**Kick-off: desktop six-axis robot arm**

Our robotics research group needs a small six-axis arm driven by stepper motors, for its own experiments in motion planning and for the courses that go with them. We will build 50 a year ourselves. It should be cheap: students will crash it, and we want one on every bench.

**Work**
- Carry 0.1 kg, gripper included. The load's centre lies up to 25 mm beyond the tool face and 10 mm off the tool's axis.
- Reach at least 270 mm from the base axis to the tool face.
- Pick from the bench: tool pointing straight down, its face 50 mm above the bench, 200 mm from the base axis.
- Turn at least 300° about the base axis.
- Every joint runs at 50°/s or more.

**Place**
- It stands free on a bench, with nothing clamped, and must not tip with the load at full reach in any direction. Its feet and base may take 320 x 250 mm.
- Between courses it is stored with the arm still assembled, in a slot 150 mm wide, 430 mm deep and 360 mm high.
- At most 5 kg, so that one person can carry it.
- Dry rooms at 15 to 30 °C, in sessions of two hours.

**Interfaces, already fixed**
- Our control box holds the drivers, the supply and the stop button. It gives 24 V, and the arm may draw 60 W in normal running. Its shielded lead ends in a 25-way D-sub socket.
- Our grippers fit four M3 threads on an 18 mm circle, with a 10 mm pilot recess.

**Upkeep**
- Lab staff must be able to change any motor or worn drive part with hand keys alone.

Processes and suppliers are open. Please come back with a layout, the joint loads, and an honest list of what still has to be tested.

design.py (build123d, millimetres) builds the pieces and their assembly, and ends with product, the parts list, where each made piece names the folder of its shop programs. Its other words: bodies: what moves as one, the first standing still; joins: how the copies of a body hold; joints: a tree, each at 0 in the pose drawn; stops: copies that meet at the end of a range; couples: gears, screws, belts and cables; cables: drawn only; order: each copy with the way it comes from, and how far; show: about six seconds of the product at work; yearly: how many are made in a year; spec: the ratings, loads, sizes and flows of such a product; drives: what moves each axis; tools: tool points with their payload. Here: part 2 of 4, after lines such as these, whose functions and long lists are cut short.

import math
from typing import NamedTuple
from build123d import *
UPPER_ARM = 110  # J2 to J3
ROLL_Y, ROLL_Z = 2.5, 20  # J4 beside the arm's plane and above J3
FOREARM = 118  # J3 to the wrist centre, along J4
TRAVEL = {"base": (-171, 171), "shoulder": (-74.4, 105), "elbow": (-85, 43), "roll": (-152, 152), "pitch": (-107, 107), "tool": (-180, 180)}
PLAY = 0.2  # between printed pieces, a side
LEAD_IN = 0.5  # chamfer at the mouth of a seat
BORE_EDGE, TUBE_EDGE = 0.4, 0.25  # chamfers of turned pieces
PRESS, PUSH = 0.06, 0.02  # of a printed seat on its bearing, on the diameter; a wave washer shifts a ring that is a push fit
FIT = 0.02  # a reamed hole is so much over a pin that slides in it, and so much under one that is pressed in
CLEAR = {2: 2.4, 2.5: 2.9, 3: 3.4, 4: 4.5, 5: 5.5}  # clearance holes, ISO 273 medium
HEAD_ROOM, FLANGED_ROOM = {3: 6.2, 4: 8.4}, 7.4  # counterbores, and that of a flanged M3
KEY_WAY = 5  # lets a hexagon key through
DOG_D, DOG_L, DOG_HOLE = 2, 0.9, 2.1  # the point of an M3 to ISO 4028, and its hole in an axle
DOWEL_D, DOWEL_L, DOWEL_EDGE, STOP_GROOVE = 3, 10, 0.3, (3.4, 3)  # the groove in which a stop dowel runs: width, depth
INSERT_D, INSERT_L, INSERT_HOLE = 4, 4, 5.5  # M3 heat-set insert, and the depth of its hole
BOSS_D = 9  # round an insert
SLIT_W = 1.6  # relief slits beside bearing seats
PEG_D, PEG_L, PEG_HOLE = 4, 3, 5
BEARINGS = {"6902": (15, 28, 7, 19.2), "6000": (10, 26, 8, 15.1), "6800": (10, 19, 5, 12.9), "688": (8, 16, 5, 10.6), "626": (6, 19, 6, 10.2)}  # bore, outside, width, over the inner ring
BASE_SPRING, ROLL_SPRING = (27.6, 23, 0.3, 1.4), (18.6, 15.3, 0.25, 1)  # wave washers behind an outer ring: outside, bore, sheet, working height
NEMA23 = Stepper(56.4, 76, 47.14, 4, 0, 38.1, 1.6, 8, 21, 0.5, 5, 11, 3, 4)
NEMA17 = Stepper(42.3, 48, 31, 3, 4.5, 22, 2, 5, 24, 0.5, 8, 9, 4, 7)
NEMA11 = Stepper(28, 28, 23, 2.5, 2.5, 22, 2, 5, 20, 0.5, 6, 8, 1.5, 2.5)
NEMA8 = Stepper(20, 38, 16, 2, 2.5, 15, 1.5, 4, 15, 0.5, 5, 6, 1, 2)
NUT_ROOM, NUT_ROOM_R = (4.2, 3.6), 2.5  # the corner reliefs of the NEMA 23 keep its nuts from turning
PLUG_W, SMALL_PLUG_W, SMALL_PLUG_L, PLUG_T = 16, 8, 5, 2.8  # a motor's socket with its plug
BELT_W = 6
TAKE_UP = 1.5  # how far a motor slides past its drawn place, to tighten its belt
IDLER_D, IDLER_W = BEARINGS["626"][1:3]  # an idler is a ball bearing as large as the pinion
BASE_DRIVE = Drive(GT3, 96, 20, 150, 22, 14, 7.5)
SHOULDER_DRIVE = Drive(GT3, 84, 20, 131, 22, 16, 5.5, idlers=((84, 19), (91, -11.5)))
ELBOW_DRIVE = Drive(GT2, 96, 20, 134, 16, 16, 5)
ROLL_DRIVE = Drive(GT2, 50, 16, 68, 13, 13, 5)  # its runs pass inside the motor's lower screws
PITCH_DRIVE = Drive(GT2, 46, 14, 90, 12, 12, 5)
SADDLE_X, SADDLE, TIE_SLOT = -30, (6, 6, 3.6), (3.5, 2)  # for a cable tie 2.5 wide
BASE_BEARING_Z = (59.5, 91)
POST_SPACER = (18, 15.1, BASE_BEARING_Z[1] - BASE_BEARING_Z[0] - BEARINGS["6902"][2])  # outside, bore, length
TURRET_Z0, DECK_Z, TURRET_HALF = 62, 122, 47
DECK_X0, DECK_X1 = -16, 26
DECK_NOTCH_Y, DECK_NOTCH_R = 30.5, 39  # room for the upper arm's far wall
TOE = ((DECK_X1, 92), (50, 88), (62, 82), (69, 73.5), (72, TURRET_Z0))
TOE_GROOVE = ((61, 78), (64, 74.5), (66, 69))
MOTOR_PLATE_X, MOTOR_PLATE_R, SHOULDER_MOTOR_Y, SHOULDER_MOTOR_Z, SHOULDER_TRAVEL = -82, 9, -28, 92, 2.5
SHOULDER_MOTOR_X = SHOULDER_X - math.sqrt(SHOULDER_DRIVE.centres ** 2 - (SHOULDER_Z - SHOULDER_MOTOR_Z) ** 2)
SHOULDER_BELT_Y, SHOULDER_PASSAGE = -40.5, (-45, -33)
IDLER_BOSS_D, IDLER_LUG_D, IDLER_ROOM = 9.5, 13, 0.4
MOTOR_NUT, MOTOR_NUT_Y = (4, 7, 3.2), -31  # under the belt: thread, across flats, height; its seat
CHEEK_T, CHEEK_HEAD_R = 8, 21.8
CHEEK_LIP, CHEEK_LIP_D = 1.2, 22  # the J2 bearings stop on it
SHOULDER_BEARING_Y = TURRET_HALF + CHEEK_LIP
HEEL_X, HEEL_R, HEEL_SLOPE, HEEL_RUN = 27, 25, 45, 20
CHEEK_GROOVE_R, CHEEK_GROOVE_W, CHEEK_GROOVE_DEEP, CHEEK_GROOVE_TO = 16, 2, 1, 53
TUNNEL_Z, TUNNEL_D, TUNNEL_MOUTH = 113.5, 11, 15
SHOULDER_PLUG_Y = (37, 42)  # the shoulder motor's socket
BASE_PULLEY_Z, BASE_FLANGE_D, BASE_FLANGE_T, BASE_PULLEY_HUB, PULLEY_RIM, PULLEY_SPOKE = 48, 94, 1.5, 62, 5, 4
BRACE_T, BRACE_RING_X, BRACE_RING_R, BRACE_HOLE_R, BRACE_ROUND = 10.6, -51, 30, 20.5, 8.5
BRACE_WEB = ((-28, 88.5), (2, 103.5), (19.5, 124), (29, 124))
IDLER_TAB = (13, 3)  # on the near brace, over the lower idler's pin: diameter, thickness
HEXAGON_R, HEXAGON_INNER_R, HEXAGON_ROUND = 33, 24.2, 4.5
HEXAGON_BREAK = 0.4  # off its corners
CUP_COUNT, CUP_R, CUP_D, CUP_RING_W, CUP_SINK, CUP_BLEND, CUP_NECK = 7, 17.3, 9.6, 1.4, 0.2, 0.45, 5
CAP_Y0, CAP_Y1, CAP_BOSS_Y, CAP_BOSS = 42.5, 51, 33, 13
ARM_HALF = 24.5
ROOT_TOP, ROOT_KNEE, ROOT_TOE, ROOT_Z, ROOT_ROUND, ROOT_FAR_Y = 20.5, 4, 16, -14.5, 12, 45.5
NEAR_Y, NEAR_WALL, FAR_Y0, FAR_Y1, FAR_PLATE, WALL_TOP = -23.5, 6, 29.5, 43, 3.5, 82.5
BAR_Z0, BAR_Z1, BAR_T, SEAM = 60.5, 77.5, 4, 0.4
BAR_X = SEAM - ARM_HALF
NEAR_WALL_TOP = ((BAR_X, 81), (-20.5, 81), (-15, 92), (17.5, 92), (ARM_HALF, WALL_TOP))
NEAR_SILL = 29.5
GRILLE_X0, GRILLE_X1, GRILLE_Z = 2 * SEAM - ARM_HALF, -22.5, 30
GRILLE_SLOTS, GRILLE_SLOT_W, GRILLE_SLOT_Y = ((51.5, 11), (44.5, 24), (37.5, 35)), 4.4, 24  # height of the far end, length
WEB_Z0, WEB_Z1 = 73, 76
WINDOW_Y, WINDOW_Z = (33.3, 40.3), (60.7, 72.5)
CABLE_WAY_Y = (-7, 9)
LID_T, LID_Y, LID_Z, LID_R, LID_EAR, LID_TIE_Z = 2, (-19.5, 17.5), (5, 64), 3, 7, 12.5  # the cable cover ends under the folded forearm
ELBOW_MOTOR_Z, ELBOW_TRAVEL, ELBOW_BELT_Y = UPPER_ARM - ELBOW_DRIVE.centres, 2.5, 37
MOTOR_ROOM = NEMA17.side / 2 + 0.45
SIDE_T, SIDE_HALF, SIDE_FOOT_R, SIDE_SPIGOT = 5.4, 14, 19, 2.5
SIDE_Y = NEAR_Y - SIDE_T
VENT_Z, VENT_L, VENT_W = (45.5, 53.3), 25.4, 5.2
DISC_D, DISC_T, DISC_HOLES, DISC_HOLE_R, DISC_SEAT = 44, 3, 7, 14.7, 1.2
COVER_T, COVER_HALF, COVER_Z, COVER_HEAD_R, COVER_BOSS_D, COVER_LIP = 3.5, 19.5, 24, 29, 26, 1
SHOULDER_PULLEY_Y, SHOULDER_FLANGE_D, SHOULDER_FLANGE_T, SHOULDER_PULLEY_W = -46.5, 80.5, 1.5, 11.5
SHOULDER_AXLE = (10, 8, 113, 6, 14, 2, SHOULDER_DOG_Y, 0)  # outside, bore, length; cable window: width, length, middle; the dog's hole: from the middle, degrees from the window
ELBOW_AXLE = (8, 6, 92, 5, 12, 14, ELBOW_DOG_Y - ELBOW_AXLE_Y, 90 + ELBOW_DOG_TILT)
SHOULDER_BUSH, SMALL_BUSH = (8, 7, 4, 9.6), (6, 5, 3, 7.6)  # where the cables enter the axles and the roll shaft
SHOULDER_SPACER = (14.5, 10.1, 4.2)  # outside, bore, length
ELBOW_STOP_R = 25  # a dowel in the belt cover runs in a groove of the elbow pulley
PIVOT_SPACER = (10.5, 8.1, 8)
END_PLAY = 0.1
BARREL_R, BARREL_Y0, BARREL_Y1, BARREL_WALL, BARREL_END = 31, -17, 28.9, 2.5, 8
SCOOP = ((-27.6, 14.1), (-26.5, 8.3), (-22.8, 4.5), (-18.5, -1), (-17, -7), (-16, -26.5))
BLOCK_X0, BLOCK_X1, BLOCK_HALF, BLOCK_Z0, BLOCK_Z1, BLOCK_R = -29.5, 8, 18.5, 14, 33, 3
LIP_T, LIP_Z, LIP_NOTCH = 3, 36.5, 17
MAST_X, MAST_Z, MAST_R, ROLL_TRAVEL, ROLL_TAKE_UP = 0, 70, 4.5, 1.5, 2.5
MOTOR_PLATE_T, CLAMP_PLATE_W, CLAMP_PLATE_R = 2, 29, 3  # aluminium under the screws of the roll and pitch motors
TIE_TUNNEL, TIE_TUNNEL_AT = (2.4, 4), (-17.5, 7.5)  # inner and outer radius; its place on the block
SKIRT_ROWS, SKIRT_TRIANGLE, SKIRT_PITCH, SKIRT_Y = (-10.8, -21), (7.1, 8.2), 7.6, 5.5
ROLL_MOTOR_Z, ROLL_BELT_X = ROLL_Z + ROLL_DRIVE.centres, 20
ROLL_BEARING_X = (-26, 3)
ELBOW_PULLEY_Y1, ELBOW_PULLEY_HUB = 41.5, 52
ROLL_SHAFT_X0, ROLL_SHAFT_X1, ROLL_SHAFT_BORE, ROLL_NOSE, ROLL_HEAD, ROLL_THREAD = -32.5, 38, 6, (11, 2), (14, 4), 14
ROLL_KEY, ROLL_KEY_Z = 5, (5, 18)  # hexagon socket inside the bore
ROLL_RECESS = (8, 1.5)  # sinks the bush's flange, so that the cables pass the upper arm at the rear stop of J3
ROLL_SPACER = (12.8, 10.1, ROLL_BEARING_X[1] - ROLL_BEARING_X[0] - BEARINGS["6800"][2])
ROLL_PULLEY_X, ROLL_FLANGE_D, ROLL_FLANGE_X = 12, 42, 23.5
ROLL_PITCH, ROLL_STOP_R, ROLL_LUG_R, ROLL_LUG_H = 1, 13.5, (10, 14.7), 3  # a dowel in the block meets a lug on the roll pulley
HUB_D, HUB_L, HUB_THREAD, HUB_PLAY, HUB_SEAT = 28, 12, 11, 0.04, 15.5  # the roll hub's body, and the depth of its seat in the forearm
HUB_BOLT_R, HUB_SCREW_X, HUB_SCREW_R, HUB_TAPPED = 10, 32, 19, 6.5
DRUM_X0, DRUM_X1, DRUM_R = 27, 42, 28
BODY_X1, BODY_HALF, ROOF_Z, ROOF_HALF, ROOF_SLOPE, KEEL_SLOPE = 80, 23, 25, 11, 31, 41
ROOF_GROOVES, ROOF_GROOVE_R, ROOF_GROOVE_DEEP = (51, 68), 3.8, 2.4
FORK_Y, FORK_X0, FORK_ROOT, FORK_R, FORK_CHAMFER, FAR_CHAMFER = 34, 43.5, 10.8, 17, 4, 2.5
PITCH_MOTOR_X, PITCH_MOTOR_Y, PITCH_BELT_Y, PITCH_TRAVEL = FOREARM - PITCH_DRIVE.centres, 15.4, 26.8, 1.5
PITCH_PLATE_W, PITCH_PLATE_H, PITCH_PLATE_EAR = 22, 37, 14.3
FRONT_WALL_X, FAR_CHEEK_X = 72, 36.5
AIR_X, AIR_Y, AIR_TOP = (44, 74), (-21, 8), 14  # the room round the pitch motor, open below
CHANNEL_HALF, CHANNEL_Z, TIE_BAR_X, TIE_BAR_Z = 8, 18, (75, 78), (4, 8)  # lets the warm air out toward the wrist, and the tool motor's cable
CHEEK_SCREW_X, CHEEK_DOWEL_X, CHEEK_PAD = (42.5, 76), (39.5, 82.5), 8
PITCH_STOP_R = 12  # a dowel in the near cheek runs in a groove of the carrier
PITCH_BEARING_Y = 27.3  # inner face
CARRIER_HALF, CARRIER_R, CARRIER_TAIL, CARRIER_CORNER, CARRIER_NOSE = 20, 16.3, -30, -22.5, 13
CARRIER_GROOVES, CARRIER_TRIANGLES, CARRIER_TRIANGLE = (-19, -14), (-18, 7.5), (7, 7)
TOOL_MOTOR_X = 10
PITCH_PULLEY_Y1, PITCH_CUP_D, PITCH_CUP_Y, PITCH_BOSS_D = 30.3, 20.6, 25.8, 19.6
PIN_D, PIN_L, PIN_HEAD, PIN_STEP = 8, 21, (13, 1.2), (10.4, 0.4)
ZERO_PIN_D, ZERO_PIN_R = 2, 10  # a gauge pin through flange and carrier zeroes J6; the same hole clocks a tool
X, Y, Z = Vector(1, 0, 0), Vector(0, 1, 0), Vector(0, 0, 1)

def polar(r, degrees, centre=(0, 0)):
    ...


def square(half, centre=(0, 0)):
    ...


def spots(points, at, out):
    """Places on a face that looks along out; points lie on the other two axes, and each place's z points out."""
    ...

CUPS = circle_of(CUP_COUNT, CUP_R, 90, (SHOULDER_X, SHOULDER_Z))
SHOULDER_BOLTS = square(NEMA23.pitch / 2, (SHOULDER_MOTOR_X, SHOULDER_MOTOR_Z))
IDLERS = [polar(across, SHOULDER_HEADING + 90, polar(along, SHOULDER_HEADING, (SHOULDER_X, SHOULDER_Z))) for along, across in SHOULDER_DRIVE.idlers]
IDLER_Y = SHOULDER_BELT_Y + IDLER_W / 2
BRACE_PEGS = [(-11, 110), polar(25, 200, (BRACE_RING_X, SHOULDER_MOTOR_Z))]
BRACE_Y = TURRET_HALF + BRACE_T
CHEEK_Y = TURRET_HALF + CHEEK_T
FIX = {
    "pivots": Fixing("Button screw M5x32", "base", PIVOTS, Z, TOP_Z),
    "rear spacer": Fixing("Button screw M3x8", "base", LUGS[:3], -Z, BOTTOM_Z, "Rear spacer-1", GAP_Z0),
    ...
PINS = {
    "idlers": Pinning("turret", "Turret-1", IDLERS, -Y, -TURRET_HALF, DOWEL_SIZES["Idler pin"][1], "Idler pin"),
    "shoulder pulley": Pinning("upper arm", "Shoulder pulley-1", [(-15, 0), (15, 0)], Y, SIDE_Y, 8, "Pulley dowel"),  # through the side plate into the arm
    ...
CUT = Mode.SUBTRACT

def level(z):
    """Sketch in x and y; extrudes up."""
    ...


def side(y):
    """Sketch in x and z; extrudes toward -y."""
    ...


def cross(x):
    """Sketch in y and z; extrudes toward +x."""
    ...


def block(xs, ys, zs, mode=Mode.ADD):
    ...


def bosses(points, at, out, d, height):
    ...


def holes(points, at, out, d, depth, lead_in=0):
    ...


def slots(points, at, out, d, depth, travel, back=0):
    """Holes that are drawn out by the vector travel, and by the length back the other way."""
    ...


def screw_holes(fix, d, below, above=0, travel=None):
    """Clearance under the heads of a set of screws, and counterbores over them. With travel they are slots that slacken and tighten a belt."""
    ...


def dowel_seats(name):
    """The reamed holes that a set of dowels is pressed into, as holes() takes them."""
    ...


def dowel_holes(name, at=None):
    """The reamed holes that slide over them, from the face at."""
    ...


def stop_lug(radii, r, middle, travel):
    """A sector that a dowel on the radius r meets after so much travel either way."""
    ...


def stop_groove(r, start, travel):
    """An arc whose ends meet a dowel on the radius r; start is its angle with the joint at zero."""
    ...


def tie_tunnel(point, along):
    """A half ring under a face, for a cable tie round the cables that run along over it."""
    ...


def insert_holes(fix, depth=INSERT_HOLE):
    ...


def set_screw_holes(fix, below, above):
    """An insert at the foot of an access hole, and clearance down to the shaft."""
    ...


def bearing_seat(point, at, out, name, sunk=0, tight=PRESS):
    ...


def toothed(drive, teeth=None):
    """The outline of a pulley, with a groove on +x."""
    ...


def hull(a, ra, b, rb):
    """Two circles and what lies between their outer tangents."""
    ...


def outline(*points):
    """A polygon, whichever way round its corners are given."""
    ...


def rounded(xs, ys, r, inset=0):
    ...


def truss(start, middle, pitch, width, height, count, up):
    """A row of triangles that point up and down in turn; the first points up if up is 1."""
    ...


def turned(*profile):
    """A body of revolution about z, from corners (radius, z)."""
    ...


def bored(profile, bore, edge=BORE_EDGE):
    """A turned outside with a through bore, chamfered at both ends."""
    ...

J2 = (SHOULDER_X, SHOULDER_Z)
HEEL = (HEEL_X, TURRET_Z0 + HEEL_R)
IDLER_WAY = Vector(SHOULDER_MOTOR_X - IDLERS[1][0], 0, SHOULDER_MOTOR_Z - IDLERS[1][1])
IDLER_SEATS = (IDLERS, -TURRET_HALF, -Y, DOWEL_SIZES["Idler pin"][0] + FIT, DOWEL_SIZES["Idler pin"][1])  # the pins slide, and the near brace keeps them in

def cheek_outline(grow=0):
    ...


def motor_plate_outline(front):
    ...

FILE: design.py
def make_turret():
    motor, travel = (SHOULDER_MOTOR_X, SHOULDER_MOTOR_Z), X * SHOULDER_TRAVEL
    with BuildPart() as turret:
        with BuildSketch(side(TURRET_HALF)):  # deck and toe
            with BuildLine():
                Polyline(TOE[-1], (DECK_X0, TURRET_Z0), (DECK_X0, DECK_Z), (DECK_X1, DECK_Z), *TOE[:2])
                ThreePointArc(TOE[1], TOE[2], TOE[3])
                Line(TOE[3], TOE[4])
            make_face()
        extrude(amount=2 * TURRET_HALF)
        with BuildSketch(side(SHOULDER_MOTOR_Y)):
            add(motor_plate_outline(DECK_X0))
        extrude(amount=TURRET_HALF + SHOULDER_MOTOR_Y)
        holes([J2], TURRET_HALF, Y, 2 * DECK_NOTCH_R, TURRET_HALF - DECK_NOTCH_Y)
        holes([J2], -TURRET_HALF, -Y, 2 * SHOULDER_DRIVE.r1 + 5, TURRET_HALF + SHOULDER_PASSAGE[1])
        with BuildSketch(side(SHOULDER_PASSAGE[1])):  # the belt's passage
            add(hull(motor, SHOULDER_DRIVE.r2 + 2.5, J2, SHOULDER_DRIVE.r1 + 3))
        extrude(amount=SHOULDER_PASSAGE[1] - SHOULDER_PASSAGE[0], mode=CUT)

        # NEMA 23 face, in slots that tension the belt; a jack screw holds the tension
        slots([motor], -TURRET_HALF, -Y, NEMA23.pilot + 1, TURRET_HALF + SHOULDER_MOTOR_Y, travel, TAKE_UP)
        screw_holes(FIX["shoulder motor"], 4, SHOULDER_MOTOR_Y - FIX["shoulder motor"].seat, TURRET_HALF + FIX["shoulder motor"].seat, travel)
        screw_holes(FIX["shoulder motor, in the belt"], 4, FIX["shoulder motor, in the belt"].seat - MOTOR_NUT_Y, travel=travel)
        (x, z), flats = SHOULDER_BOLTS[3], MOTOR_NUT[1] / 2 + PLAY / 2
        block((x - flats - TAKE_UP - 1, x + flats + SHOULDER_TRAVEL + 1), (SHOULDER_PASSAGE[1], MOTOR_NUT_Y), (z - flats, z + flats), CUT)  # the nut slides, and can't turn
        holes(FIX["jack"].points, DECK_X0, -X, INSERT_D, INSERT_L)  # its insert is pushed against the step
        holes(FIX["jack"].points, DECK_X0, -X, CLEAR[3], INSERT_L + BOSS_D / 2)
        holes(FIX["jack"].points, DECK_X1, X, KEY_WAY, DECK_X1 - DECK_X0 - INSERT_L - BOSS_D / 2)

        # the idlers' pins lie in both walls of the passage; the upper idler goes in through the motor's opening
        bosses(IDLERS[1:], -TURRET_HALF, Y, IDLER_LUG_D, TURRET_HALF + SHOULDER_MOTOR_Y - NEMA23.pilot_h - PLAY)
        holes(IDLERS[:1], SHOULDER_PASSAGE[1], Y, IDLER_D + 2 * IDLER_ROOM, SHOULDER_PASSAGE[1] - SHOULDER_PASSAGE[0])
        slots(IDLERS[1:], SHOULDER_PASSAGE[1], Y, IDLER_D + 2 * IDLER_ROOM, SHOULDER_PASSAGE[1] - SHOULDER_PASSAGE[0], IDLER_WAY)
        bosses(IDLERS, SHOULDER_PASSAGE[1], -Y, IDLER_BOSS_D, SHOULDER_PASSAGE[1] - IDLER_Y - PLAY)
        bosses(IDLERS, SHOULDER_PASSAGE[0], Y, IDLER_BOSS_D, IDLER_Y - IDLER_W - PLAY - SHOULDER_PASSAGE[0])
        holes(*IDLER_SEATS, DOWEL_EDGE)
        holes(IDLERS, -TURRET_HALF, -Y, CLEAR[3], TURRET_HALF + SHOULDER_MOTOR_Y)  # for the key that pushes a pin out

        for hand, name in ((-1, "near brace"), (1, "far brace")):
            with BuildSketch(side(hand * TURRET_HALF)):
                add(cheek_outline())
            extrude(amount=-hand * CHEEK_T)
            with BuildSketch(side(hand * CHEEK_Y)):
                with BuildLine(mode=Mode.PRIVATE) as groove:
                    heel = ThreePointArc(*(polar(CHEEK_GROOVE_R, a, HEEL) for a in (270, 180, 90 + HEEL_SLOPE)))
                    PolarLine(heel @ 1, HEEL_RUN - 1, HEEL_SLOPE)
                    Line(heel @ 0, (CHEEK_GROOVE_TO, (heel @ 0).Y))
                SlotArc(groove.wire(), CHEEK_GROOVE_W)
            extrude(amount=hand * CHEEK_GROOVE_DEEP, mode=CUT)
            with BuildSketch(side(hand * TURRET_HALF)):
                SlotArc(Edge.make_three_point_arc(*TOE_GROOVE), CHEEK_GROOVE_W)
            extrude(amount=hand * CHEEK_GROOVE_DEEP, mode=CUT)
            bearing_seat(J2, hand * CHEEK_Y, Y * hand, "6000", CHEEK_T - CHEEK_LIP - BEARINGS["6000"][2], -FIT)  # slides; the brace holds it in
            holes([J2], hand * CHEEK_Y, Y * hand, CHEEK_LIP_D, CHEEK_T)
            insert_holes(FIX[name])
            bosses(BRACE_PEGS if hand < 0 else BRACE_PEGS[:1], hand * TURRET_HALF, Y * hand, PEG_D, PEG_L)

        # J1: the turret stands on the lower outer ring; the upper one floats on a wave washer
        _, seat_d, seat_w, _ = BEARINGS["6902"]
        holes([(0, 0)], DECK_Z, Z, seat_d + PLAY, DECK_Z - BASE_BEARING_Z[1] - seat_w - 1, LEAD_IN)
        holes([(0, 0)], DECK_Z, Z, seat_d - PUSH, DECK_Z - BASE_BEARING_Z[1] + BASE_SPRING[3])
        holes([(0, 0)], TURRET_Z0, -Z, seat_d - PRESS, BASE_BEARING_Z[0] + seat_w - TURRET_Z0, LEAD_IN)
        holes([(0, 0)], DECK_Z, Z, seat_d - 3.5, DECK_Z - TURRET_Z0)
        slots([(seat_d / 2 - 1, 0)], DECK_Z, Z, SLIT_W, 20, X * 7.5)
        insert_holes(FIX["base pulley"])

        # cable ways: across to the far side, and down to the shoulder motor
        holes([(0, TUNNEL_Z)], 0, -Y, TUNNEL_D, TURRET_HALF)
        holes([(0, TUNNEL_Z)], 0, -Y, TUNNEL_MOUTH, seat_d / 2 + 2)
        with BuildSketch(side(SHOULDER_PLUG_Y[1] + 1)):
            add(outline((DECK_X0, 86), (8, 86), (8, TUNNEL_Z), (-8, TUNNEL_Z), (DECK_X0, 103)))
        extrude(amount=SHOULDER_PLUG_Y[1] + 1 - (seat_d / 2 + 5), mode=CUT)
    return turret.part


def make_base_pulley():
    """96 teeth GT3. The lower J1 bearing pilots it under the turret."""
    with BuildPart() as pulley:
        bosses([(0, 0)], BASE_PULLEY_Z, Z, BASE_FLANGE_D, BASE_FLANGE_T)
        with BuildSketch(level(BASE_PULLEY_Z + BASE_FLANGE_T)):
            add(toothed(BASE_DRIVE))
        extrude(amount=TURRET_Z0 - BASE_PULLEY_Z - BASE_FLANGE_T)
        with BuildSketch(level(BASE_PULLEY_Z + BASE_FLANGE_T)):  # pockets
            Circle(BASE_DRIVE.r1 - PULLEY_RIM)
            Circle(BASE_PULLEY_HUB / 2, mode=CUT)
            for turn in range(0, 180, 45):
                Rectangle(BASE_FLANGE_D, PULLEY_SPOKE, rotation=turn, mode=CUT)
        extrude(amount=TURRET_Z0 - BASE_PULLEY_Z, mode=CUT)
        holes([(0, 0)], TURRET_Z0, Z, BEARINGS["6902"][1] + 0.2, TURRET_Z0 - BASE_BEARING_Z[0] + PLAY, LEAD_IN)
        holes([(0, 0)], TURRET_Z0, Z, BEARINGS["6902"][1] - 3.5, TURRET_Z0 - BASE_PULLEY_Z)
        screw_holes(FIX["base pulley"], 3, 5, 12)
        holes(*dowel_seats("base stop"), DOWEL_EDGE)
    return pulley.part


def brace(hand):
    """A ring at the motor, a web, and a hexagon round the shoulder bearing; hand is -1 on the near side and 1 on the far side."""
    ring, corner = (BRACE_RING_X, SHOULDER_MOTOR_Z), polar(HEXAGON_R, 180, J2)
    heading = math.degrees(math.atan2(corner[1] - ring[1], corner[0] - ring[0]) - math.asin(BRACE_RING_R / math.dist(ring, corner)))
    inner, outer, out = hand * TURRET_HALF, hand * BRACE_Y, Y * hand
    face = lambda body: body.faces().sort_by(Axis((0, 0, 0), out))[-1]
    with BuildPart() as web:
        with BuildSketch(side(inner)):
            add(outline(ring, polar(BRACE_RING_R, 90 + heading, ring), polar(8, heading, corner), *BRACE_WEB[::-1]))
        extrude(amount=-hand * BRACE_T)
        fillet(face(web).edges().sort_by(SortBy.LENGTH)[-1], BRACE_ROUND)
    with BuildPart() as eye:
        bosses([ring], inner, out, 2 * BRACE_RING_R, BRACE_T)
        fillet(face(eye).edges(), BRACE_ROUND)
        with BuildSketch(side(inner)):
            add(outline(ring, *(polar(2 * BRACE_RING_R, heading + turn, ring) for turn in (90, 45, 0))))
        extrude(amount=-hand * BRACE_T, mode=CUT)
    with BuildPart() as whole:
        with BuildSketch(side(inner)):
            with Locations(J2):
                RegularPolygon(HEXAGON_R, 6)
        extrude(amount=-hand * BRACE_T)
        fillet(face(whole).edges(), HEXAGON_ROUND)
        with BuildSketch(side(inner)):
            with Locations(J2):
                Circle(HEXAGON_R - HEXAGON_BREAK)
        extrude(amount=-hand * BRACE_T, mode=Mode.INTERSECT)
        add([web.part, eye.part])
        if hand < 0:
            bosses(IDLERS[:1], inner, out, *IDLER_TAB)
        holes([ring], outer, out, 2 * BRACE_HOLE_R, BRACE_T)
        with BuildSketch(side(inner)):
            with Locations(J2):
                RegularPolygon(HEXAGON_INNER_R, 6)
        extrude(amount=-hand * BRACE_T, mode=CUT)
        with BuildSketch(side(inner)):
            add(cheek_outline(PLAY))
            add(outline(*BRACE_WEB[2:], (BRACE_WEB[3][0], DECK_Z - 5)))
        extrude(amount=-hand * CHEEK_T, mode=CUT)
        with BuildSketch(side(hand * CHEEK_Y)):  # the cups reach over the bearing's outer ring
            with Locations(J2):
                Circle(CUP_R + CUP_RING_W / 2)
                Circle(CUP_R - CUP_RING_W / 2, mode=CUT)
            with Locations([(x, z - CUP_D / 2) for x, z in CUPS[3:5]]):  # the two lowest hang on necks
                Rectangle(CUP_NECK, CUP_NECK / 2)
        extrude(amount=-hand * (BRACE_T - CHEEK_T - 1))
        with BuildSketch(mode=Mode.PRIVATE) as opening:
            with Locations(J2):
                RegularPolygon(HEXAGON_INNER_R, 6)
            with Locations(CUPS):
                Circle(CUP_D / 2, mode=CUT)
            fillet(opening.face().outer_wire().vertices(), CUP_BLEND)
        with BuildSketch(side(hand * CHEEK_Y)):
            with Locations(J2):
                RegularPolygon(HEXAGON_INNER_R + 1, 6)
            add(opening.sketch, mode=CUT)
        extrude(amount=-hand * (BRACE_T - CHEEK_T))
        holes([J2], hand * CHEEK_Y, -out, BEARINGS["6000"][1] + 2 * PLAY, SHOULDER_BEARING_Y + BEARINGS["6000"][2] + END_PLAY - CHEEK_Y)
        with Locations(spots(CUPS, outer, out)):
            CounterSinkHole(CLEAR[3] / 2, 3.36 + CUP_SINK, BRACE_T, 90)
        holes(BRACE_PEGS if hand < 0 else BRACE_PEGS[:1], inner, -out, PEG_HOLE, PEG_L + 0.6)
    return whole.part


def make_near_brace():
    return brace(-1)


def motor_section(motor, corner, grow=0):
    """The outline of a motor's body; the NEMA 23 has reliefs for its nuts."""
    with BuildSketch() as section:
        Rectangle(motor.side + 2 * grow, motor.side + 2 * grow)
        chamfer(section.vertices(), corner)
        if not motor.deep:
            with Locations(square(motor.pitch / 2 + 5)):
                RectangleRounded(*(2 * (5 + room - grow) for room in NUT_ROOM), NUT_ROOM_R - grow, mode=CUT)
    return section.sketch


def make_far_brace():
    """The brace again, with the cap that holds the shoulder motor's rear end."""
    front = DECK_X0 - PLAY
    with BuildPart() as far:
        add(brace(1))
        with BuildSketch(side(CAP_Y1)):
            add(motor_plate_outline(front))
        extrude(amount=CAP_Y1 - CAP_Y0)
        with BuildSketch(side(CAP_Y0)):
            with Locations([(x, z) for x in (MOTOR_PLATE_X, front) for z in (TURRET_Z0, DECK_Z)]):
                RectangleRounded(2 * CAP_BOSS, 2 * CAP_BOSS, 2)
            add(motor_plate_outline(front), mode=Mode.INTERSECT)
        extrude(amount=CAP_Y0 - CAP_BOSS_Y)
        rear = SHOULDER_MOTOR_Y + NEMA23.length + 0.5
        with BuildSketch(side(rear)):
            with Locations([(SHOULDER_MOTOR_X + dx, SHOULDER_MOTOR_Z) for dx in (-TAKE_UP, SHOULDER_TRAVEL)]):
                add(motor_section(NEMA23, NEMA23.corner, PLAY))
        extrude(amount=rear - CAP_BOSS_Y, mode=CUT)
        holes([(BRACE_RING_X, SHOULDER_MOTOR_Z)], BRACE_Y, Y, 2 * BRACE_HOLE_R, BRACE_T)
        holes([(0, TUNNEL_Z)], BRACE_Y, Y, TUNNEL_D, BRACE_T, 1)
        slots(SHOULDER_BOLTS[3:], BRACE_Y, Y, HEAD_ROOM[4], BRACE_Y - CAP_BOSS_Y, X * SHOULDER_TRAVEL, TAKE_UP)  # for that screw and its key
    return far.part


# ================================================================ upper arm
J3 = (0, UPPER_ARM)
SPACER_Y = SHOULDER_BEARING_Y - END_PLAY - SHOULDER_SPACER[2]  # the shoulder spacers' inner ends
SHOULDER_BORE = ([(0, 0)], NEAR_Y, -Y, SHOULDER_AXLE[0] + FIT, SPACER_Y - NEAR_Y)
ROOM_Z = (ELBOW_MOTOR_Z - MOTOR_ROOM - TAKE_UP, ELBOW_MOTOR_Z + MOTOR_ROOM + ELBOW_TRAVEL)


def make_upper_arm():
    """The elbow motor slides in from the near side; its belt runs in the far wall."""
    motor, travel, floor = (0, ELBOW_MOTOR_Z), Z * ELBOW_TRAVEL, FAR_Y0 + FAR_PLATE
    with BuildPart() as arm:
        with BuildSketch(side(ROOT_FAR_Y)) as root:
            rear = -ARM_HALF - SEAM
            add(outline((rear, ROOT_TOP), (rear, ROOT_KNEE), (-ROOT_TOE, ROOT_Z), (ROOT_TOE, ROOT_Z), (ARM_HALF, ROOT_KNEE), (ARM_HALF, ROOT_TOP)))
            fillet(root.vertices().group_by(Axis.Y)[1], ROOT_ROUND)
        extrude(amount=ROOT_FAR_Y - NEAR_Y)
        block((-ARM_HALF, ARM_HALF), (FAR_Y0, FAR_Y1), (ROOT_TOP, WALL_TOP))  # far wall
        block((MOTOR_ROOM, ARM_HALF), (NEAR_Y, FAR_Y0), (ROOT_TOP, WEB_Z1))  # front wall
        block((BAR_X, BAR_T - ARM_HALF), (NEAR_Y, FAR_Y0), (BAR_Z0, BAR_Z1))  # rear bar
        block((-ARM_HALF, -MOTOR_ROOM), (NEAR_Y, NEAR_Y + SIDE_SPIGOT), (ROOT_TOP, NEAR_SILL))
        with BuildSketch(side(NEAR_Y + NEAR_WALL)):
            add(outline((ARM_HALF, BAR_Z0), (BAR_X, BAR_Z0), *NEAR_WALL_TOP))
        extrude(amount=NEAR_WALL)
        with BuildSketch(level(WEB_Z0)):
            add(outline((BAR_X, NEAR_Y), (ARM_HALF, NEAR_Y), (ARM_HALF, FAR_Y0), (BAR_X, FAR_Y0)))
            for x, up in ((-12, 1), (0, -1), (12, 1)):
                add(truss(-10, -x, 8, 10, 9, 5, up), rotation=90, mode=CUT)
        extrude(amount=WEB_Z1 - WEB_Z0)
        block((ARM_HALF - INSERT_HOLE - 1.5, ARM_HALF), (NEAR_Y, CABLE_WAY_Y[0] - BOSS_D / 4), (ROOM_Z[1], WEB_Z0))  # for the cable cover's screw
        with BuildSketch(cross(GRILLE_X0)):
            add(outline((FAR_Y0, BAR_Z0), (NEAR_Y, BAR_Z0), (FAR_Y0, GRILLE_Z)))
            rake = 180 - math.degrees(math.atan2(BAR_Z0 - GRILLE_Z, FAR_Y0 - NEAR_Y))
            for z, length in GRILLE_SLOTS:
                with Locations(polar(length / 2, rake, (GRILLE_SLOT_Y, z))):
                    SlotCenterToCenter(length, GRILLE_SLOT_W, rotation=rake, mode=CUT)
        extrude(amount=GRILLE_X1 - GRILLE_X0)
        block((-MOTOR_ROOM, MOTOR_ROOM), (NEAR_Y, FAR_Y0), ROOM_Z, CUT)
        block((GRILLE_X1, BAR_T - ARM_HALF), (NEAR_Y + NEAR_WALL, 6), (BAR_Z0, ROOM_Z[1] + 3), CUT)  # for the motor's leads

        # the far wall: belt channel, window, NEMA 17 face in slots that tension the belt
        holes([J3], FAR_Y1, Y, 2 * BARREL_R + 3, FAR_Y1 - FAR_Y0)
        with BuildSketch(side(FAR_Y1)):
            add(hull(motor, ELBOW_DRIVE.flange_d / 2 + 0.2, J3, ELBOW_DRIVE.r1 + 1))
            add(outline((-ARM_HALF, WALL_TOP - 2), (ARM_HALF, WALL_TOP - 2), (ARM_HALF, WALL_TOP), (-ARM_HALF, WALL_TOP)))
            with Locations(FIX["cover"].points[2]):
                Circle(BOSS_D / 2 - 0.5, mode=CUT)
        extrude(amount=FAR_Y1 - floor, mode=CUT)
        block((-ARM_HALF, -10), WINDOW_Y, WINDOW_Z, CUT)
        slots([motor], FAR_Y1, Y, NEMA17.pilot + 2 * PLAY, FAR_Y1 - FAR_Y0, travel, TAKE_UP)
        screw_holes(FIX["elbow motor"], 3, 2, ROOT_FAR_Y - FIX["elbow motor"].seat, travel)
        insert_holes(FIX["cover"])
        holes(*dowel_seats("cover"), DOWEL_EDGE)

        # the near wall
        screw_holes(FIX["side plate"], 3, 4, 2)
        holes(FIX["side plate"].points, floor, Y, 7, FAR_PLATE)  # for the driver, then for cables
        holes([(-17, 67)], NEAR_Y, -Y, 3, NEAR_WALL)
        with BuildSketch(side(NEAR_Y + 1)):
            with Locations((-18.5, 74.5)):
                SlotCenterToCenter(8, 1.2, rotation=-22)
        extrude(amount=1, mode=CUT)

        # the root: axle, spacer, cable way
        holes(*SHOULDER_BORE, LEAD_IN)
        holes([(0, 0)], ROOT_FAR_Y, Y, SHOULDER_SPACER[0] + 2 * PLAY, ROOT_FAR_Y - SPACER_Y, LEAD_IN)
        insert_holes(FIX["shoulder pulley"])
        holes(*dowel_holes("shoulder pulley", NEAR_Y), DOWEL_EDGE)
        set_screw_holes(FIX["shoulder axle"], 20, 5)
        block((0, ARM_HALF), CABLE_WAY_Y, (-6, WEB_Z0 - 3), CUT)
        insert_holes(FIX["cable cover"])
    return arm.part


def make_cable_cover():
    """Shuts the cables into the upper arm's front. A tie through its two slots grips them."""
    with BuildPart() as lid:
        with BuildSketch(cross(ARM_HALF)):
            add(rounded(LID_Y, LID_Z, LID_R))
            y, z = FIX["cable cover"].points[1]
            with Locations((y, z - LID_EAR / 2)):
                SlotCenterToCenter(LID_EAR, LID_EAR, rotation=90)
            with Locations([(y - s * TIE_SLOT[1] / 2, LID_TIE_Z) for y, s in zip(CABLE_WAY_Y, (-1, 1))]):
                Rectangle(*TIE_SLOT[::-1], mode=CUT)
        extrude(amount=LID_T)
        screw_holes(FIX["cable cover"], 3, LID_T)
    return lid.part


def make_side_plate():
    """Closes the near side, and carries the near elbow bearing. Its spigot enters the motor's room."""
    room, z0, z1 = MOTOR_ROOM - PLAY, ROOM_Z[0] + PLAY, ROOM_Z[1] - PLAY
    with BuildPart() as plate:
        with BuildSketch(side(NEAR_Y)):
            with Locations((0, UPPER_ARM / 2)):
                Rectangle(2 * SIDE_HALF, UPPER_ARM)
            Circle(SIDE_FOOT_R)
            with Locations(J3):
                Circle(DISC_D / 2)
        extrude(amount=SIDE_T)
        with BuildSketch(side(NEAR_Y + SIDE_SPIGOT)):
            add(outline((-room, z0), (room, z0), (room, z1), (SIDE_HALF - 4, z1), (SIDE_HALF - 4, NEAR_SILL), (-room, NEAR_SILL)))
        extrude(amount=SIDE_SPIGOT)
        with BuildSketch(side(NEAR_Y + SIDE_SPIGOT)):
            with Locations([(0, z) for z in VENT_Z]):
                SlotOverall(VENT_L, VENT_W)
        extrude(amount=SIDE_SPIGOT + SIDE_T, mode=CUT)
        holes([(0, 0)], SIDE_Y, -Y, SHOULDER_AXLE[0] + PLAY, SIDE_T, LEAD_IN)
        holes(FIX["shoulder pulley"].points, SIDE_Y, -Y, CLEAR[3], SIDE_T)
        holes(*dowel_holes("shoulder pulley"), DOWEL_EDGE)
        bearing_seat(J3, NEAR_Y, Y, "688", SIDE_T - BEARINGS["688"][2])  # the bearing is pressed home against the disc
        insert_holes(FIX["disc"], SIDE_T)
        insert_holes(FIX["side plate"], SIDE_T - 0.9)
    return plate.part


def make_elbow_disc():
    """The cap of the near elbow bearing."""
    with BuildPart() as disc:
        bosses([J3], SIDE_Y, -Y, DISC_D, DISC_T)
        chamfer(disc.edges().filter_by(GeomType.CIRCLE), 0.3)
        holes([J3], SIDE_Y - DISC_T, -Y, BEARINGS["688"][1], DISC_T - 1)
        holes([J3], SIDE_Y - DISC_T, -Y, BEARINGS["688"][1] - 2, DISC_T)
        screw_holes(FIX["disc"], 3, DISC_T, DISC_T)
    return disc.part


def make_belt_cover():
    """Closes the belt channel, and carries the far elbow bearing."""
    outer = FAR_Y1 + COVER_T
    with BuildPart() as cover:
        with BuildSketch(side(outer)):
            with Locations((0, (COVER_Z + UPPER_ARM) / 2)):
                RectangleRounded(2 * COVER_HALF, UPPER_ARM - COVER_Z, 5)
        extrude(amount=COVER_T)
        with Locations(spots([J3], FAR_Y1, Y)):
            add(turned((0, 0), (COVER_HEAD_R, 0), (COVER_HEAD_R, 1.2), (COVER_HEAD_R - 4, COVER_T), (0, COVER_T)))
        bosses([J3], FAR_Y1, Y, COVER_BOSS_D, BEARINGS["688"][2] + COVER_LIP)
        bosses(PINS["elbow stop"].points, FAR_Y1, Y, BOSS_D, PINS["elbow stop"].deep)
        holes(*dowel_seats("elbow stop"), DOWEL_EDGE)
        holes(*dowel_holes("cover"), DOWEL_EDGE)
        bearing_seat(J3, FAR_Y1, -Y, "688")
        holes([J3], FAR_Y1, -Y, BEARINGS["688"][1] - 2.5, 2 * COVER_T)
        slots([(0, ELBOW_MOTOR_Z)], outer, Y, ELBOW_DRIVE.hub_d + 2, COVER_T, Z * ELBOW_TRAVEL, TAKE_UP)
        slots(FIX["elbow motor"].points, outer, Y, CLEAR[3], COVER_T, Z * ELBOW_TRAVEL, TAKE_UP)  # for the key that tightens the belt
        holes(FIX["side plate"].points[1:], outer, Y, 7, COVER_T, LEAD_IN)  # cables
        screw_holes(FIX["cover"], 3, COVER_T, COVER_T)
    return cover.part


def make_shoulder_pulley():
    """84 teeth GT3."""
    inner = SHOULDER_PULLEY_Y + SHOULDER_PULLEY_W
    with BuildPart() as pulley:
        bosses([(0, 0)], SHOULDER_PULLEY_Y, Y, SHOULDER_FLANGE_D, SHOULDER_FLANGE_T)
        with BuildSketch(side(inner)):
            add(toothed(SHOULDER_DRIVE))
        extrude(amount=SHOULDER_PULLEY_W - SHOULDER_FLANGE_T)
        with BuildSketch(side(inner)):  # pockets
            Circle(SHOULDER_DRIVE.r1 - PULLEY_RIM)
            Circle(SIDE_FOOT_R + 1, mode=CUT)
            for turn in range(0, 180, 45):
                Rectangle(SHOULDER_FLANGE_D, PULLEY_SPOKE, rotation=turn, mode=CUT)
        extrude(amount=SHOULDER_PULLEY_W - SHOULDER_FLANGE_T - 0.5, mode=CUT)
        bosses([(0, 0)], inner, Y, 2 * SIDE_FOOT_R, SIDE_Y - inner)
        holes([(0, 0)], SIDE_Y, Y, SHOULDER_AXLE[0] + PLAY, SIDE_Y - SHOULDER_PULLEY_Y, LEAD_IN)
        holes([(0, 0)], SHOULDER_PULLEY_Y, -Y, SHOULDER_SPACER[0] + 2 * PLAY, -SPACER_Y - SHOULDER_PULLEY_Y, LEAD_IN)
        screw_holes(FIX["shoulder pulley"], 3, 8, 12)
        holes(*dowel_seats("shoulder pulley"), DOWEL_EDGE)
    return pulley.part


def tube_profile(d, length, edge):
    return (d / 2 - edge, 0), (d / 2, edge), (d / 2, length - edge), (d / 2 - edge, length)


def tube(d, bore, length, edge=TUBE_EDGE):
    """Along z from 0, with chamfered ends."""
    return bored(tube_profile(d, length, edge), bore, edge)


def window_floor(bore, width):
    """How far from the axis the cutter stops, once it is through the wall."""
    return math.floor(math.sqrt(bore ** 2 - width ** 2) - 1) / 2


def axle(d, bore, length, width, window, middle, dog, turn):
    """A ground tube along z. The cables leave by the window on +x, and a screw's dog point clocks and places it."""
    with BuildPart() as body:
        add(tube(d, bore, length))
        with BuildSketch(cross(window_floor(bore, width))):
            with Locations((0, length / 2 + middle)):
                SlotOverall(window, width, rotation=90)
        extrude(amount=d, mode=CUT)
        with Locations(Rot(0, 0, turn)):
            holes([(0, length / 2 + dog)], d / 2, X, DOG_HOLE, d / 2)
    return body.part

def make_shoulder_axle():
    return axle(*SHOULDER_AXLE)


def make_elbow_axle():
    return axle(*ELBOW_AXLE)


def make_post_spacer():
    return tube(*POST_SPACER)


def make_shoulder_spacer():
    return tube(*SHOULDER_SPACER)


def make_pivot_spacer():
    return tube(*PIVOT_SPACER)


def make_roll_spacer():
    return tube(*ROLL_SPACER)


# ================================================================ elbow block
J4 = (ROLL_Y, ROLL_Z)
NEAR_SPACER_Y = SIDE_Y + BEARINGS["688"][2]
ELBOW_BORE = ([(0, 0)], BARREL_Y1, Y, ELBOW_AXLE[0] + FIT, BARREL_Y1 - BARREL_Y0)
PULLEY_BORE = ([(0, 0)], BARREL_Y1, -Y, ELBOW_AXLE[0] + FIT, FAR_Y1 - END_PLAY - PIVOT_SPACER[2] - BARREL_Y1)


def make_elbow_block():
    """A hollow barrel on J3, scooped out at the rear; over it the roll bearings and the roll motor's plate."""
    ys, (rear, front) = (ROLL_Y - BLOCK_HALF, ROLL_Y + BLOCK_HALF), ROLL_BEARING_X
    edge = math.sqrt(BARREL_R ** 2 - BLOCK_X1 ** 2)
    with BuildPart() as elbow:
        with BuildSketch(side(BARREL_Y1)):
            with BuildLine():
                ThreePointArc((BLOCK_X1, edge), (0, BARREL_R), SCOOP[0])
                ThreePointArc(*SCOOP[:3])
                ThreePointArc(*SCOOP[2:5])
                Line(*SCOOP[4:])
                ThreePointArc(SCOOP[5], (0, -BARREL_R), (BLOCK_X1, -edge))
                Line((BLOCK_X1, -edge), (BLOCK_X1, edge))
            make_face()
        extrude(amount=BARREL_Y1 - BARREL_Y0)
        with BuildSketch(cross(BLOCK_X0)) as section:
            add(outline((ys[0], BLOCK_Z0), (ys[1], BLOCK_Z0), (ys[1], BLOCK_Z1), (ys[0], BLOCK_Z1)))
            fillet(section.vertices().group_by(Axis.Y)[-1], BLOCK_R)
        extrude(amount=BLOCK_X1 - BLOCK_X0)
        for x0, x1, top in ((BLOCK_X0, BLOCK_X0 + LIP_T, LIP_Z), (MAST_X, BLOCK_X1, MAST_Z)):
            with BuildSketch(cross(x0)) as upright:
                add(outline((ys[0], ROLL_Z), (ys[1], ROLL_Z), (ys[1], top), (ys[0], top)))
                fillet(upright.vertices().group_by(Axis.Y)[-1], MAST_R if top == MAST_Z else LIP_Z - BLOCK_Z1)
            extrude(amount=x1 - x0)
        block((BLOCK_X0, BLOCK_X0 + LIP_T), (ROLL_Y - LIP_NOTCH / 2, ROLL_Y + LIP_NOTCH / 2), (BLOCK_Z1 - 0.8, LIP_Z), CUT)

        # the hollow, open to the front, and the skirt's windows
        skirt = SCOOP[5][0] + BARREL_WALL - 0.5
        with BuildSketch(side(BARREL_Y1 - BARREL_END)):
            Circle(BARREL_R - BARREL_WALL)
            add(outline((skirt, -BARREL_R), (BARREL_R, -BARREL_R), (BARREL_R, 7.5), (skirt, 7.5)), mode=Mode.INTERSECT)
        extrude(amount=BARREL_Y1 - BARREL_Y0 - 2 * BARREL_END, mode=CUT)
        with BuildSketch(cross(BLOCK_X0)):
            for z, up in zip(SKIRT_ROWS, (-1, 1)):
                add(truss(SKIRT_Y - 2 * SKIRT_PITCH, z, SKIRT_PITCH, *SKIRT_TRIANGLE, 5, up))
        extrude(amount=skirt - BLOCK_X0, mode=CUT)

        holes(*ELBOW_BORE, LEAD_IN)
        holes([(0, 0)], BARREL_Y0, -Y, PIVOT_SPACER[0] + 2 * PLAY, NEAR_SPACER_Y + PIVOT_SPACER[2] - BARREL_Y0, LEAD_IN)
        insert_holes(FIX["elbow pulley"])
        holes(*dowel_seats("elbow pulley"), DOWEL_EDGE)
        set_screw_holes(FIX["elbow axle"], 9, 4)

        # J4: the rear outer ring floats on a wave washer; the NEMA 11 face, in slots that tension the belt
        bearing_seat(J4, BLOCK_X0, -X, "6800", rear - BLOCK_X0 + ROLL_SPRING[3], PUSH)
        bearing_seat(J4, BLOCK_X1, X, "6800", BLOCK_X1 - front - BEARINGS["6800"][2])
        holes([J4], BLOCK_X0, -X, BEARINGS["6800"][1] - 2.5, BLOCK_X1 - BLOCK_X0)
        slots([(ROLL_Y - 14, ROLL_Z)], BLOCK_X0, -X, SLIT_W, rear - BLOCK_X0, Y * 28)
        for points, d in (([(ROLL_Y, ROLL_MOTOR_Z)], NEMA11.pilot + 2 * PLAY), (FIX["roll motor"].points, CLEAR[2.5])):
            slots(points, BLOCK_X1, X, d, BLOCK_X1 - MAST_X, Z * -ROLL_TRAVEL, ROLL_TAKE_UP)
        holes(*dowel_seats("roll stop"), DOWEL_EDGE)

        with BuildSketch(side(19.4)):  # cable way from the axle's window to the top
            add(outline((3, 0), (3, 14), (-2, 26), (-2, BLOCK_Z1), (-16, BLOCK_Z1), (-9, 20), (-4, 0)))
        extrude(amount=5.2, mode=CUT)
        block((-3, 3), (19, 24), (0, 9), CUT)
        tie_tunnel((*TIE_TUNNEL_AT, BLOCK_Z1), X)
    return elbow.part


def make_roll_clamp_plate():
    """Spreads the roll motor's four screws over the slots in the print."""
    with BuildPart() as plate:
        with BuildSketch():
            RectangleRounded(CLAMP_PLATE_W, CLAMP_PLATE_W, CLAMP_PLATE_R)
            Circle(ROLL_DRIVE.flange_d / 2 + 0.5, mode=CUT)
        extrude(amount=MOTOR_PLATE_T)
        holes(square(NEMA11.pitch / 2), MOTOR_PLATE_T, Z, CLEAR[2.5], MOTOR_PLATE_T)  # NEMA 11 face
    return plate.part


def make_elbow_pulley():
    """96 teeth GT2. The axle pilots it, a dowel drives it, and the ends of its groove are the stops of J3."""
    with BuildPart() as pulley:
        with BuildSketch(side(ELBOW_PULLEY_Y1)):
            add(toothed(ELBOW_DRIVE))
        extrude(amount=ELBOW_PULLEY_Y1 - FAR_Y0 - FAR_PLATE)
        bosses([(0, 0)], BARREL_Y1, Y, ELBOW_PULLEY_HUB, FAR_Y0 + FAR_PLATE - BARREL_Y1)
        holes(*PULLEY_BORE, LEAD_IN)
        holes(*dowel_holes("elbow pulley"), DOWEL_EDGE)
        holes([(0, 0)], ELBOW_PULLEY_Y1, Y, PIVOT_SPACER[0] + 2 * PLAY, ELBOW_PULLEY_Y1 - BARREL_Y1 - PULLEY_BORE[-1], LEAD_IN)
        holes([polar(19, a) for a in (0, 45, 135)], ELBOW_PULLEY_Y1, Y, 11, ELBOW_PULLEY_Y1 - BARREL_Y1 - 2)  # pockets
        with BuildSketch(side(ELBOW_PULLEY_Y1)):
            add(stop_groove(ELBOW_STOP_R, -90, TRAVEL["elbow"]))
        extrude(amount=STOP_GROOVE[1], mode=CUT)
        screw_holes(FIX["elbow pulley"], 3, 5, 10)
    return pulley.part


ROLL_SEAT = ROLL_BEARING_X[0] - ROLL_SHAFT_X0
ROLL_SHAFT_L = ROLL_SHAFT_X1 - ROLL_SHAFT_X0
ROLL_PROFILE = (  # radius, z from the rear end; the seats take 6800 bearings, the thread is M10x1
    (ROLL_NOSE[0] / 2, 0), (ROLL_NOSE[0] / 2, ROLL_NOSE[1]), (ROLL_HEAD[0] / 2, ROLL_NOSE[1]), (ROLL_HEAD[0] / 2, ROLL_NOSE[1] + ROLL_HEAD[1]),
    (ROLL_SPACER[0] / 2, ROLL_NOSE[1] + ROLL_HEAD[1]), (ROLL_SPACER[0] / 2, ROLL_SEAT), (BEARINGS["6800"][0] / 2, ROLL_SEAT),
    (BEARINGS["6800"][0] / 2, ROLL_SHAFT_L - LEAD_IN), (BEARINGS["6800"][0] / 2 - LEAD_IN, ROLL_SHAFT_L))


def make_roll_shaft():
    """A hollow socket bolt: drawn into the roll hub, it clamps both inner rings and the spacer between them."""
    (z0, z1), r, land = ROLL_KEY_Z, ROLL_SHAFT_BORE / 2, ROLL_KEY / 2
    point = (r - land) * math.tan(math.radians(20))  # of a 140 degree drill
    with BuildPart() as shaft:
        add(bored(ROLL_PROFILE, ROLL_SHAFT_BORE))
        holes([(0, 0)], 0, -Z, *ROLL_RECESS, TUBE_EDGE)
        holes([(0, 0)], ROLL_RECESS[1], -Z, ROLL_SHAFT_BORE, SMALL_BUSH[2], BORE_EDGE)
        add(turned((r, z0), (land, z0 + point), (land, z1 - point), (r, z1)))
        with BuildSketch(level(z0)):
            RegularPolygon(land + 0.05, 6, major_radius=False)
        extrude(amount=z1 - z0, mode=CUT)
    return shaft.part


# ================================================================ forearm and wrist
J5 = (FOREARM, 0)
ROLL_PULLEY_BORE = ([(0, 0)], DRUM_X0, X, ROLL_SPACER[0] + 2 * FIT, DRUM_X0 - ROLL_PULLEY_X)
WRIST_BORE = ([(0, 0)], PITCH_BEARING_Y - END_PLAY, Y, PIN_D + FIT, PITCH_BEARING_Y + CARRIER_HALF)
ZERO_PIN_HOLE = ([(ZERO_PIN_R, 0)], CARRIER_NOSE, X, ZERO_PIN_D + FIT, 5)
HUB_NOSE = DRUM_X0 - BLOCK_X1
HUB_PROFILE = (  # radius, z from the face that bears on the front inner ring
    (ROLL_SPACER[0] / 2 - TUBE_EDGE, 0), (ROLL_SPACER[0] / 2, TUBE_EDGE), (ROLL_SPACER[0] / 2, HUB_NOSE), ((HUB_D - HUB_PLAY) / 2, HUB_NOSE),
    ((HUB_D - HUB_PLAY) / 2, HUB_NOSE + HUB_L - LEAD_IN), ((HUB_D - HUB_PLAY) / 2 - LEAD_IN, HUB_NOSE + HUB_L))
HUB_SCREWS = (X, -Y)  # the way the forearm's two screws come from


def make_roll_hub():
    """The nut of the roll shaft, M10x1. Its nose pilots the pulley, and the forearm's socket goes over its body."""
    length = HUB_PROFILE[-1][1]
    with BuildPart() as hub:
        add(bored(HUB_PROFILE, BEARINGS["6800"][0], TUBE_EDGE))
        holes([(0, 0)], 0, -Z, ROLL_SPACER[1], length - HUB_THREAD)
        holes(FIX["roll pulley"].points, length, Z, CLEAR[3], HUB_L)
        for out in HUB_SCREWS:
            holes([(0, HUB_SCREW_X - BLOCK_X1)], HUB_D / 2 * sum(out), out, 3, HUB_TAPPED)
    return hub.part


def make_roll_pulley():
    """50 teeth GT2, screwed to the roll hub. The lug on its back is the stop of J4."""
    with BuildPart() as pulley:
        bosses([(0, 0)], ROLL_FLANGE_X, X, ROLL_FLANGE_D, DRUM_X0 - ROLL_FLANGE_X)
        with BuildSketch(cross(ROLL_PULLEY_X)):
            add(toothed(ROLL_DRIVE))
        extrude(amount=ROLL_FLANGE_X - ROLL_PULLEY_X)
        with BuildSketch(cross(ROLL_PULLEY_X)):
            add(stop_lug(ROLL_LUG_R, ROLL_STOP_R, 0, TRAVEL["roll"][1]))
        extrude(amount=-ROLL_LUG_H)
        holes(*ROLL_PULLEY_BORE, LEAD_IN)
        insert_holes(FIX["roll pulley"])
    return pulley.part


def roof(half):
    """The forearm's section: flat above and below, sloping out to the sides."""
    eaves = {s: ROOF_Z - (half - ROOF_HALF) * math.tan(math.radians(slope)) for s, slope in ((-1, KEEL_SLOPE), (1, ROOF_SLOPE))}
    return outline(*[(s * y, s * z) for s, eave in eaves.items() for y, z in ((-half, eave), (-ROOF_HALF, ROOF_Z), (ROOF_HALF, ROOF_Z), (half, eave))])


def fork_cheek(hand, x0, edge):
    """A cheek that widens toward the wrist, with its outer edges chamfered."""
    end = FOREARM + FORK_R + 1
    half = lambda x: FORK_ROOT + (FORK_R - 0.1 - FORK_ROOT) * (x - FORK_X0) / (FOREARM - FORK_X0)
    with BuildPart() as cheek:
        with BuildSketch(side(hand * BODY_HALF)):
            add(outline((x0, -half(x0)), (end, -half(end)), (end, half(end)), (x0, half(x0))))
        extrude(amount=hand * (BODY_HALF - FORK_Y))
        chamfer(cheek.faces().sort_by(Axis((0, 0, 0), Y * hand))[-1].edges().sort_by(Axis.X)[:3], edge)
        with BuildSketch(side(FORK_Y)):
            add(outline((FOREARM, -end), (end, -end), (end, end), (FOREARM, end)))
            with Locations(J5):
                Circle(FORK_R, mode=CUT)
        extrude(amount=2 * FORK_Y, mode=CUT)
        with BuildSketch(side(hand * BODY_HALF)):  # the eye's lower half stays full
            with Locations(J5):
                Circle(FORK_R)
            add(outline((0, 0), (end, 0), (end, end), (0, end)), mode=CUT)
        extrude(amount=hand * (BODY_HALF - FORK_Y))
    return cheek.part


def pitch_seat(hand, lip):
    bearing_seat(J5, hand * FORK_Y, Y * hand, "688", FORK_Y - PITCH_BEARING_Y - BEARINGS["688"][2])
    holes([J5], hand * FORK_Y, Y * hand, BEARINGS["688"][1] - 2.5, FORK_Y - lip)
    slots([(FOREARM - 14, 0)], hand * FORK_Y, Y * hand, SLIT_W, 1.5, X * 25)


def make_forearm():
    room = NEMA8.side / 2 + 0.4
    x0, x1 = PITCH_MOTOR_X - room - TAKE_UP, FRONT_WALL_X
    with BuildPart() as forearm:
        with BuildSketch(cross(DRUM_X0)):
            Circle(DRUM_R)
            add(roof(DRUM_R + 1), mode=Mode.INTERSECT)
        extrude(amount=DRUM_X1 - DRUM_X0)
        with BuildSketch(cross(DRUM_X1)):
            add(roof(BODY_HALF))
        extrude(amount=BODY_X1 - DRUM_X1)
        add(fork_cheek(-1, FORK_X0, FORK_CHAMFER))
        holes([(x, ROOF_Z + ROOF_GROOVE_R - ROOF_GROOVE_DEEP) for x in ROOF_GROOVES], DRUM_R, Y, 2 * ROOF_GROOVE_R, 2 * DRUM_R)
        pitch_seat(-1, BODY_HALF)

        # inside
        holes([(0, 0)], DRUM_X0, -X, HUB_D, HUB_SEAT, LEAD_IN)
        holes([(0, 0)], DRUM_X0, -X, HUB_D / 2, x0 - DRUM_X0)  # cables
        for name in ("forearm, below", "forearm, far side"):
            screw_holes(FIX[name], 3, HUB_SCREW_R - HUB_D / 2 + 1, DRUM_R - HUB_SCREW_R)
        block((FAR_CHEEK_X - PLAY, DRUM_X1), (BODY_HALF, DRUM_R), (-FORK_ROOT - PLAY, FORK_ROOT + PLAY), CUT)  # takes the far cheek's root
        block((HUB_SCREW_X, FAR_CHEEK_X), (BODY_HALF, DRUM_R), (-FLANGED_ROOM / 2, FLANGED_ROOM / 2), CUT)
        block((BODY_X1, CHEEK_DOWEL_X[1] + BOSS_D / 2 - 0.5), (BODY_HALF - CHEEK_PAD, BODY_HALF), (-BOSS_D / 2, BOSS_D / 2))
        block((x0, x1), (-BODY_HALF, BODY_HALF), (-room, room), CUT)
        block((x1, AIR_X[1]), (-BODY_HALF, AIR_Y[0]), (-room, room), CUT)  # for the motor's plug
        block(AIR_X, AIR_Y, (-ROOF_Z, AIR_TOP), CUT)
        block((AIR_X[0], BODY_X1), (-CHANNEL_HALF, CHANNEL_HALF), (-CHANNEL_Z, CHANNEL_Z), CUT)
        block(TIE_BAR_X, (-CHANNEL_HALF, CHANNEL_HALF), TIE_BAR_Z)
        block((PITCH_MOTOR_X - PITCH_PLATE_W / 2 - TAKE_UP - PLAY, x1), (PITCH_MOTOR_Y, BODY_HALF), (-PITCH_PLATE_H / 2 - PLAY, PITCH_PLATE_H / 2 + PLAY), CUT)
        for name in ("fork cheek", "pitch stop"):
            holes(*dowel_seats(name), DOWEL_EDGE)
        insert_holes(FIX["pitch plate"], 6)
        insert_holes(FIX["fork cheek"])
    return forearm.part


def make_pitch_motor_plate():
    """Aluminium, so that the warm motor touches no plastic. It slides on the forearm to tension the belt."""
    with BuildPart() as plate:
        with BuildSketch():
            RectangleRounded(PITCH_PLATE_W, PITCH_PLATE_H, CLAMP_PLATE_R)
            Circle(NEMA8.pilot / 2 + PLAY / 2, mode=CUT)  # NEMA 8 face
        extrude(amount=MOTOR_PLATE_T)
        holes(square(NEMA8.pitch / 2), MOTOR_PLATE_T, Z, CLEAR[2], MOTOR_PLATE_T)
        slots([(0, s * PITCH_PLATE_EAR) for s in (-1, 1)], MOTOR_PLATE_T, Z, CLEAR[3], MOTOR_PLATE_T, X * -PITCH_TRAVEL, TAKE_UP)
    return plate.part


def make_fork_cheek():
    """The far cheek, which covers the pitch belt."""
    pinion, floor = (PITCH_MOTOR_X, 0), PITCH_BELT_Y + BELT_W / 2 + 1
    with BuildPart() as cheek:
        add(fork_cheek(1, FAR_CHEEK_X, FAR_CHAMFER))
        with BuildSketch(side(floor)):
            add(hull(pinion, PITCH_DRIVE.r2 + 1.5, J5, PITCH_DRIVE.r1 + 1))
            with Locations(((CHEEK_SCREW_X[1] + CHEEK_DOWEL_X[1]) / 2, 0)):
                SlotCenterToCenter(CHEEK_DOWEL_X[1] - CHEEK_SCREW_X[1], BOSS_D, mode=CUT)
        extrude(amount=floor - BODY_HALF, mode=CUT)
        slots([pinion], BODY_HALF, -Y, PITCH_DRIVE.flange_d + 1.2, floor + 1 - BODY_HALF, X * PITCH_TRAVEL, TAKE_UP)
        bosses([J5], floor, -Y, PITCH_BOSS_D, floor - PITCH_BEARING_Y + 1)
        pitch_seat(1, BODY_HALF)
        screw_holes(FIX["fork cheek"], 3, 5, 8)
        holes(*dowel_holes("fork cheek"), DOWEL_EDGE)
    return cheek.part


def make_wrist_carrier():
    """Holds the tool motor between the cheeks. The pitch pulley, 46 teeth GT2, is part of its far side."""
    room = NEMA8.side / 2 + 0.4
    nose = math.sqrt(CARRIER_R ** 2 - CARRIER_NOSE ** 2)
    with BuildPart() as carrier:
        with BuildSketch(side(CARRIER_HALF)):
            with BuildLine():
                tail = ThreePointArc((CARRIER_CORNER, CARRIER_R), (CARRIER_TAIL, 0), (CARRIER_CORNER, -CARRIER_R))
                Polyline(tail @ 1, (3, -CARRIER_R), (CARRIER_NOSE, -nose - 2), (CARRIER_NOSE, nose + 2), (3, CARRIER_R), tail @ 0)
            make_face()
        extrude(amount=2 * CARRIER_HALF)
        with BuildSketch(side(PITCH_PULLEY_Y1)):
            add(toothed(PITCH_DRIVE))
        extrude(amount=PITCH_PULLEY_Y1 - CARRIER_HALF)
        holes([(0, 0)], PITCH_PULLEY_Y1, Y, PITCH_CUP_D, PITCH_PULLEY_Y1 - PITCH_CUP_Y)
        block((CARRIER_TAIL, TOOL_MOTOR_X), (-room, room), (-room, room), CUT)
        for x in CARRIER_GROOVES:
            slots([(x, 3 - CARRIER_HALF)], CARRIER_R, Z, 2, 1.5, Y * 2 * (CARRIER_HALF - 3))
        with BuildSketch(side(CARRIER_HALF)):
            for s in (-1, 1):
                add(truss(CARRIER_TRIANGLES[0], s * CARRIER_TRIANGLES[1], 0, *CARRIER_TRIANGLE, 1, s))
        extrude(amount=2 * CARRIER_HALF, mode=CUT)
        holes([(0, 0)], CARRIER_NOSE, X, NEMA8.pilot + 2 * PLAY, CARRIER_NOSE - TOOL_MOTOR_X)  # NEMA 8 face
        screw_holes(FIX["tool motor"], 2, CARRIER_NOSE - TOOL_MOTOR_X)
        bosses([(0, 0)], PITCH_CUP_Y, Y, PIVOT_SPACER[0], PITCH_BEARING_Y - END_PLAY - PITCH_CUP_Y)
        holes([(0, 0)], -CARRIER_HALF, -Y, PIVOT_SPACER[0] + 2 * PLAY, CARRIER_HALF - PITCH_BEARING_Y + PIVOT_SPACER[2], LEAD_IN)
        holes(*WRIST_BORE)
        holes(*ZERO_PIN_HOLE)
        with BuildSketch(side(-CARRIER_HALF)):  # the stops of J5
            add(stop_groove(PITCH_STOP_R, 180, TRAVEL["pitch"]))
        extrude(amount=-STOP_GROOVE[1], mode=CUT)
        set_screw_holes(FIX["wrist pins"], 15, 2)
        block((CARRIER_TAIL, CARRIER_CORNER + 2), (-SMALL_PLUG_W / 2 - 2 * PLAY, SMALL_PLUG_W / 2 + 2 * PLAY), (room, CARRIER_R), CUT)  # for the motor's plug
    return carrier.part
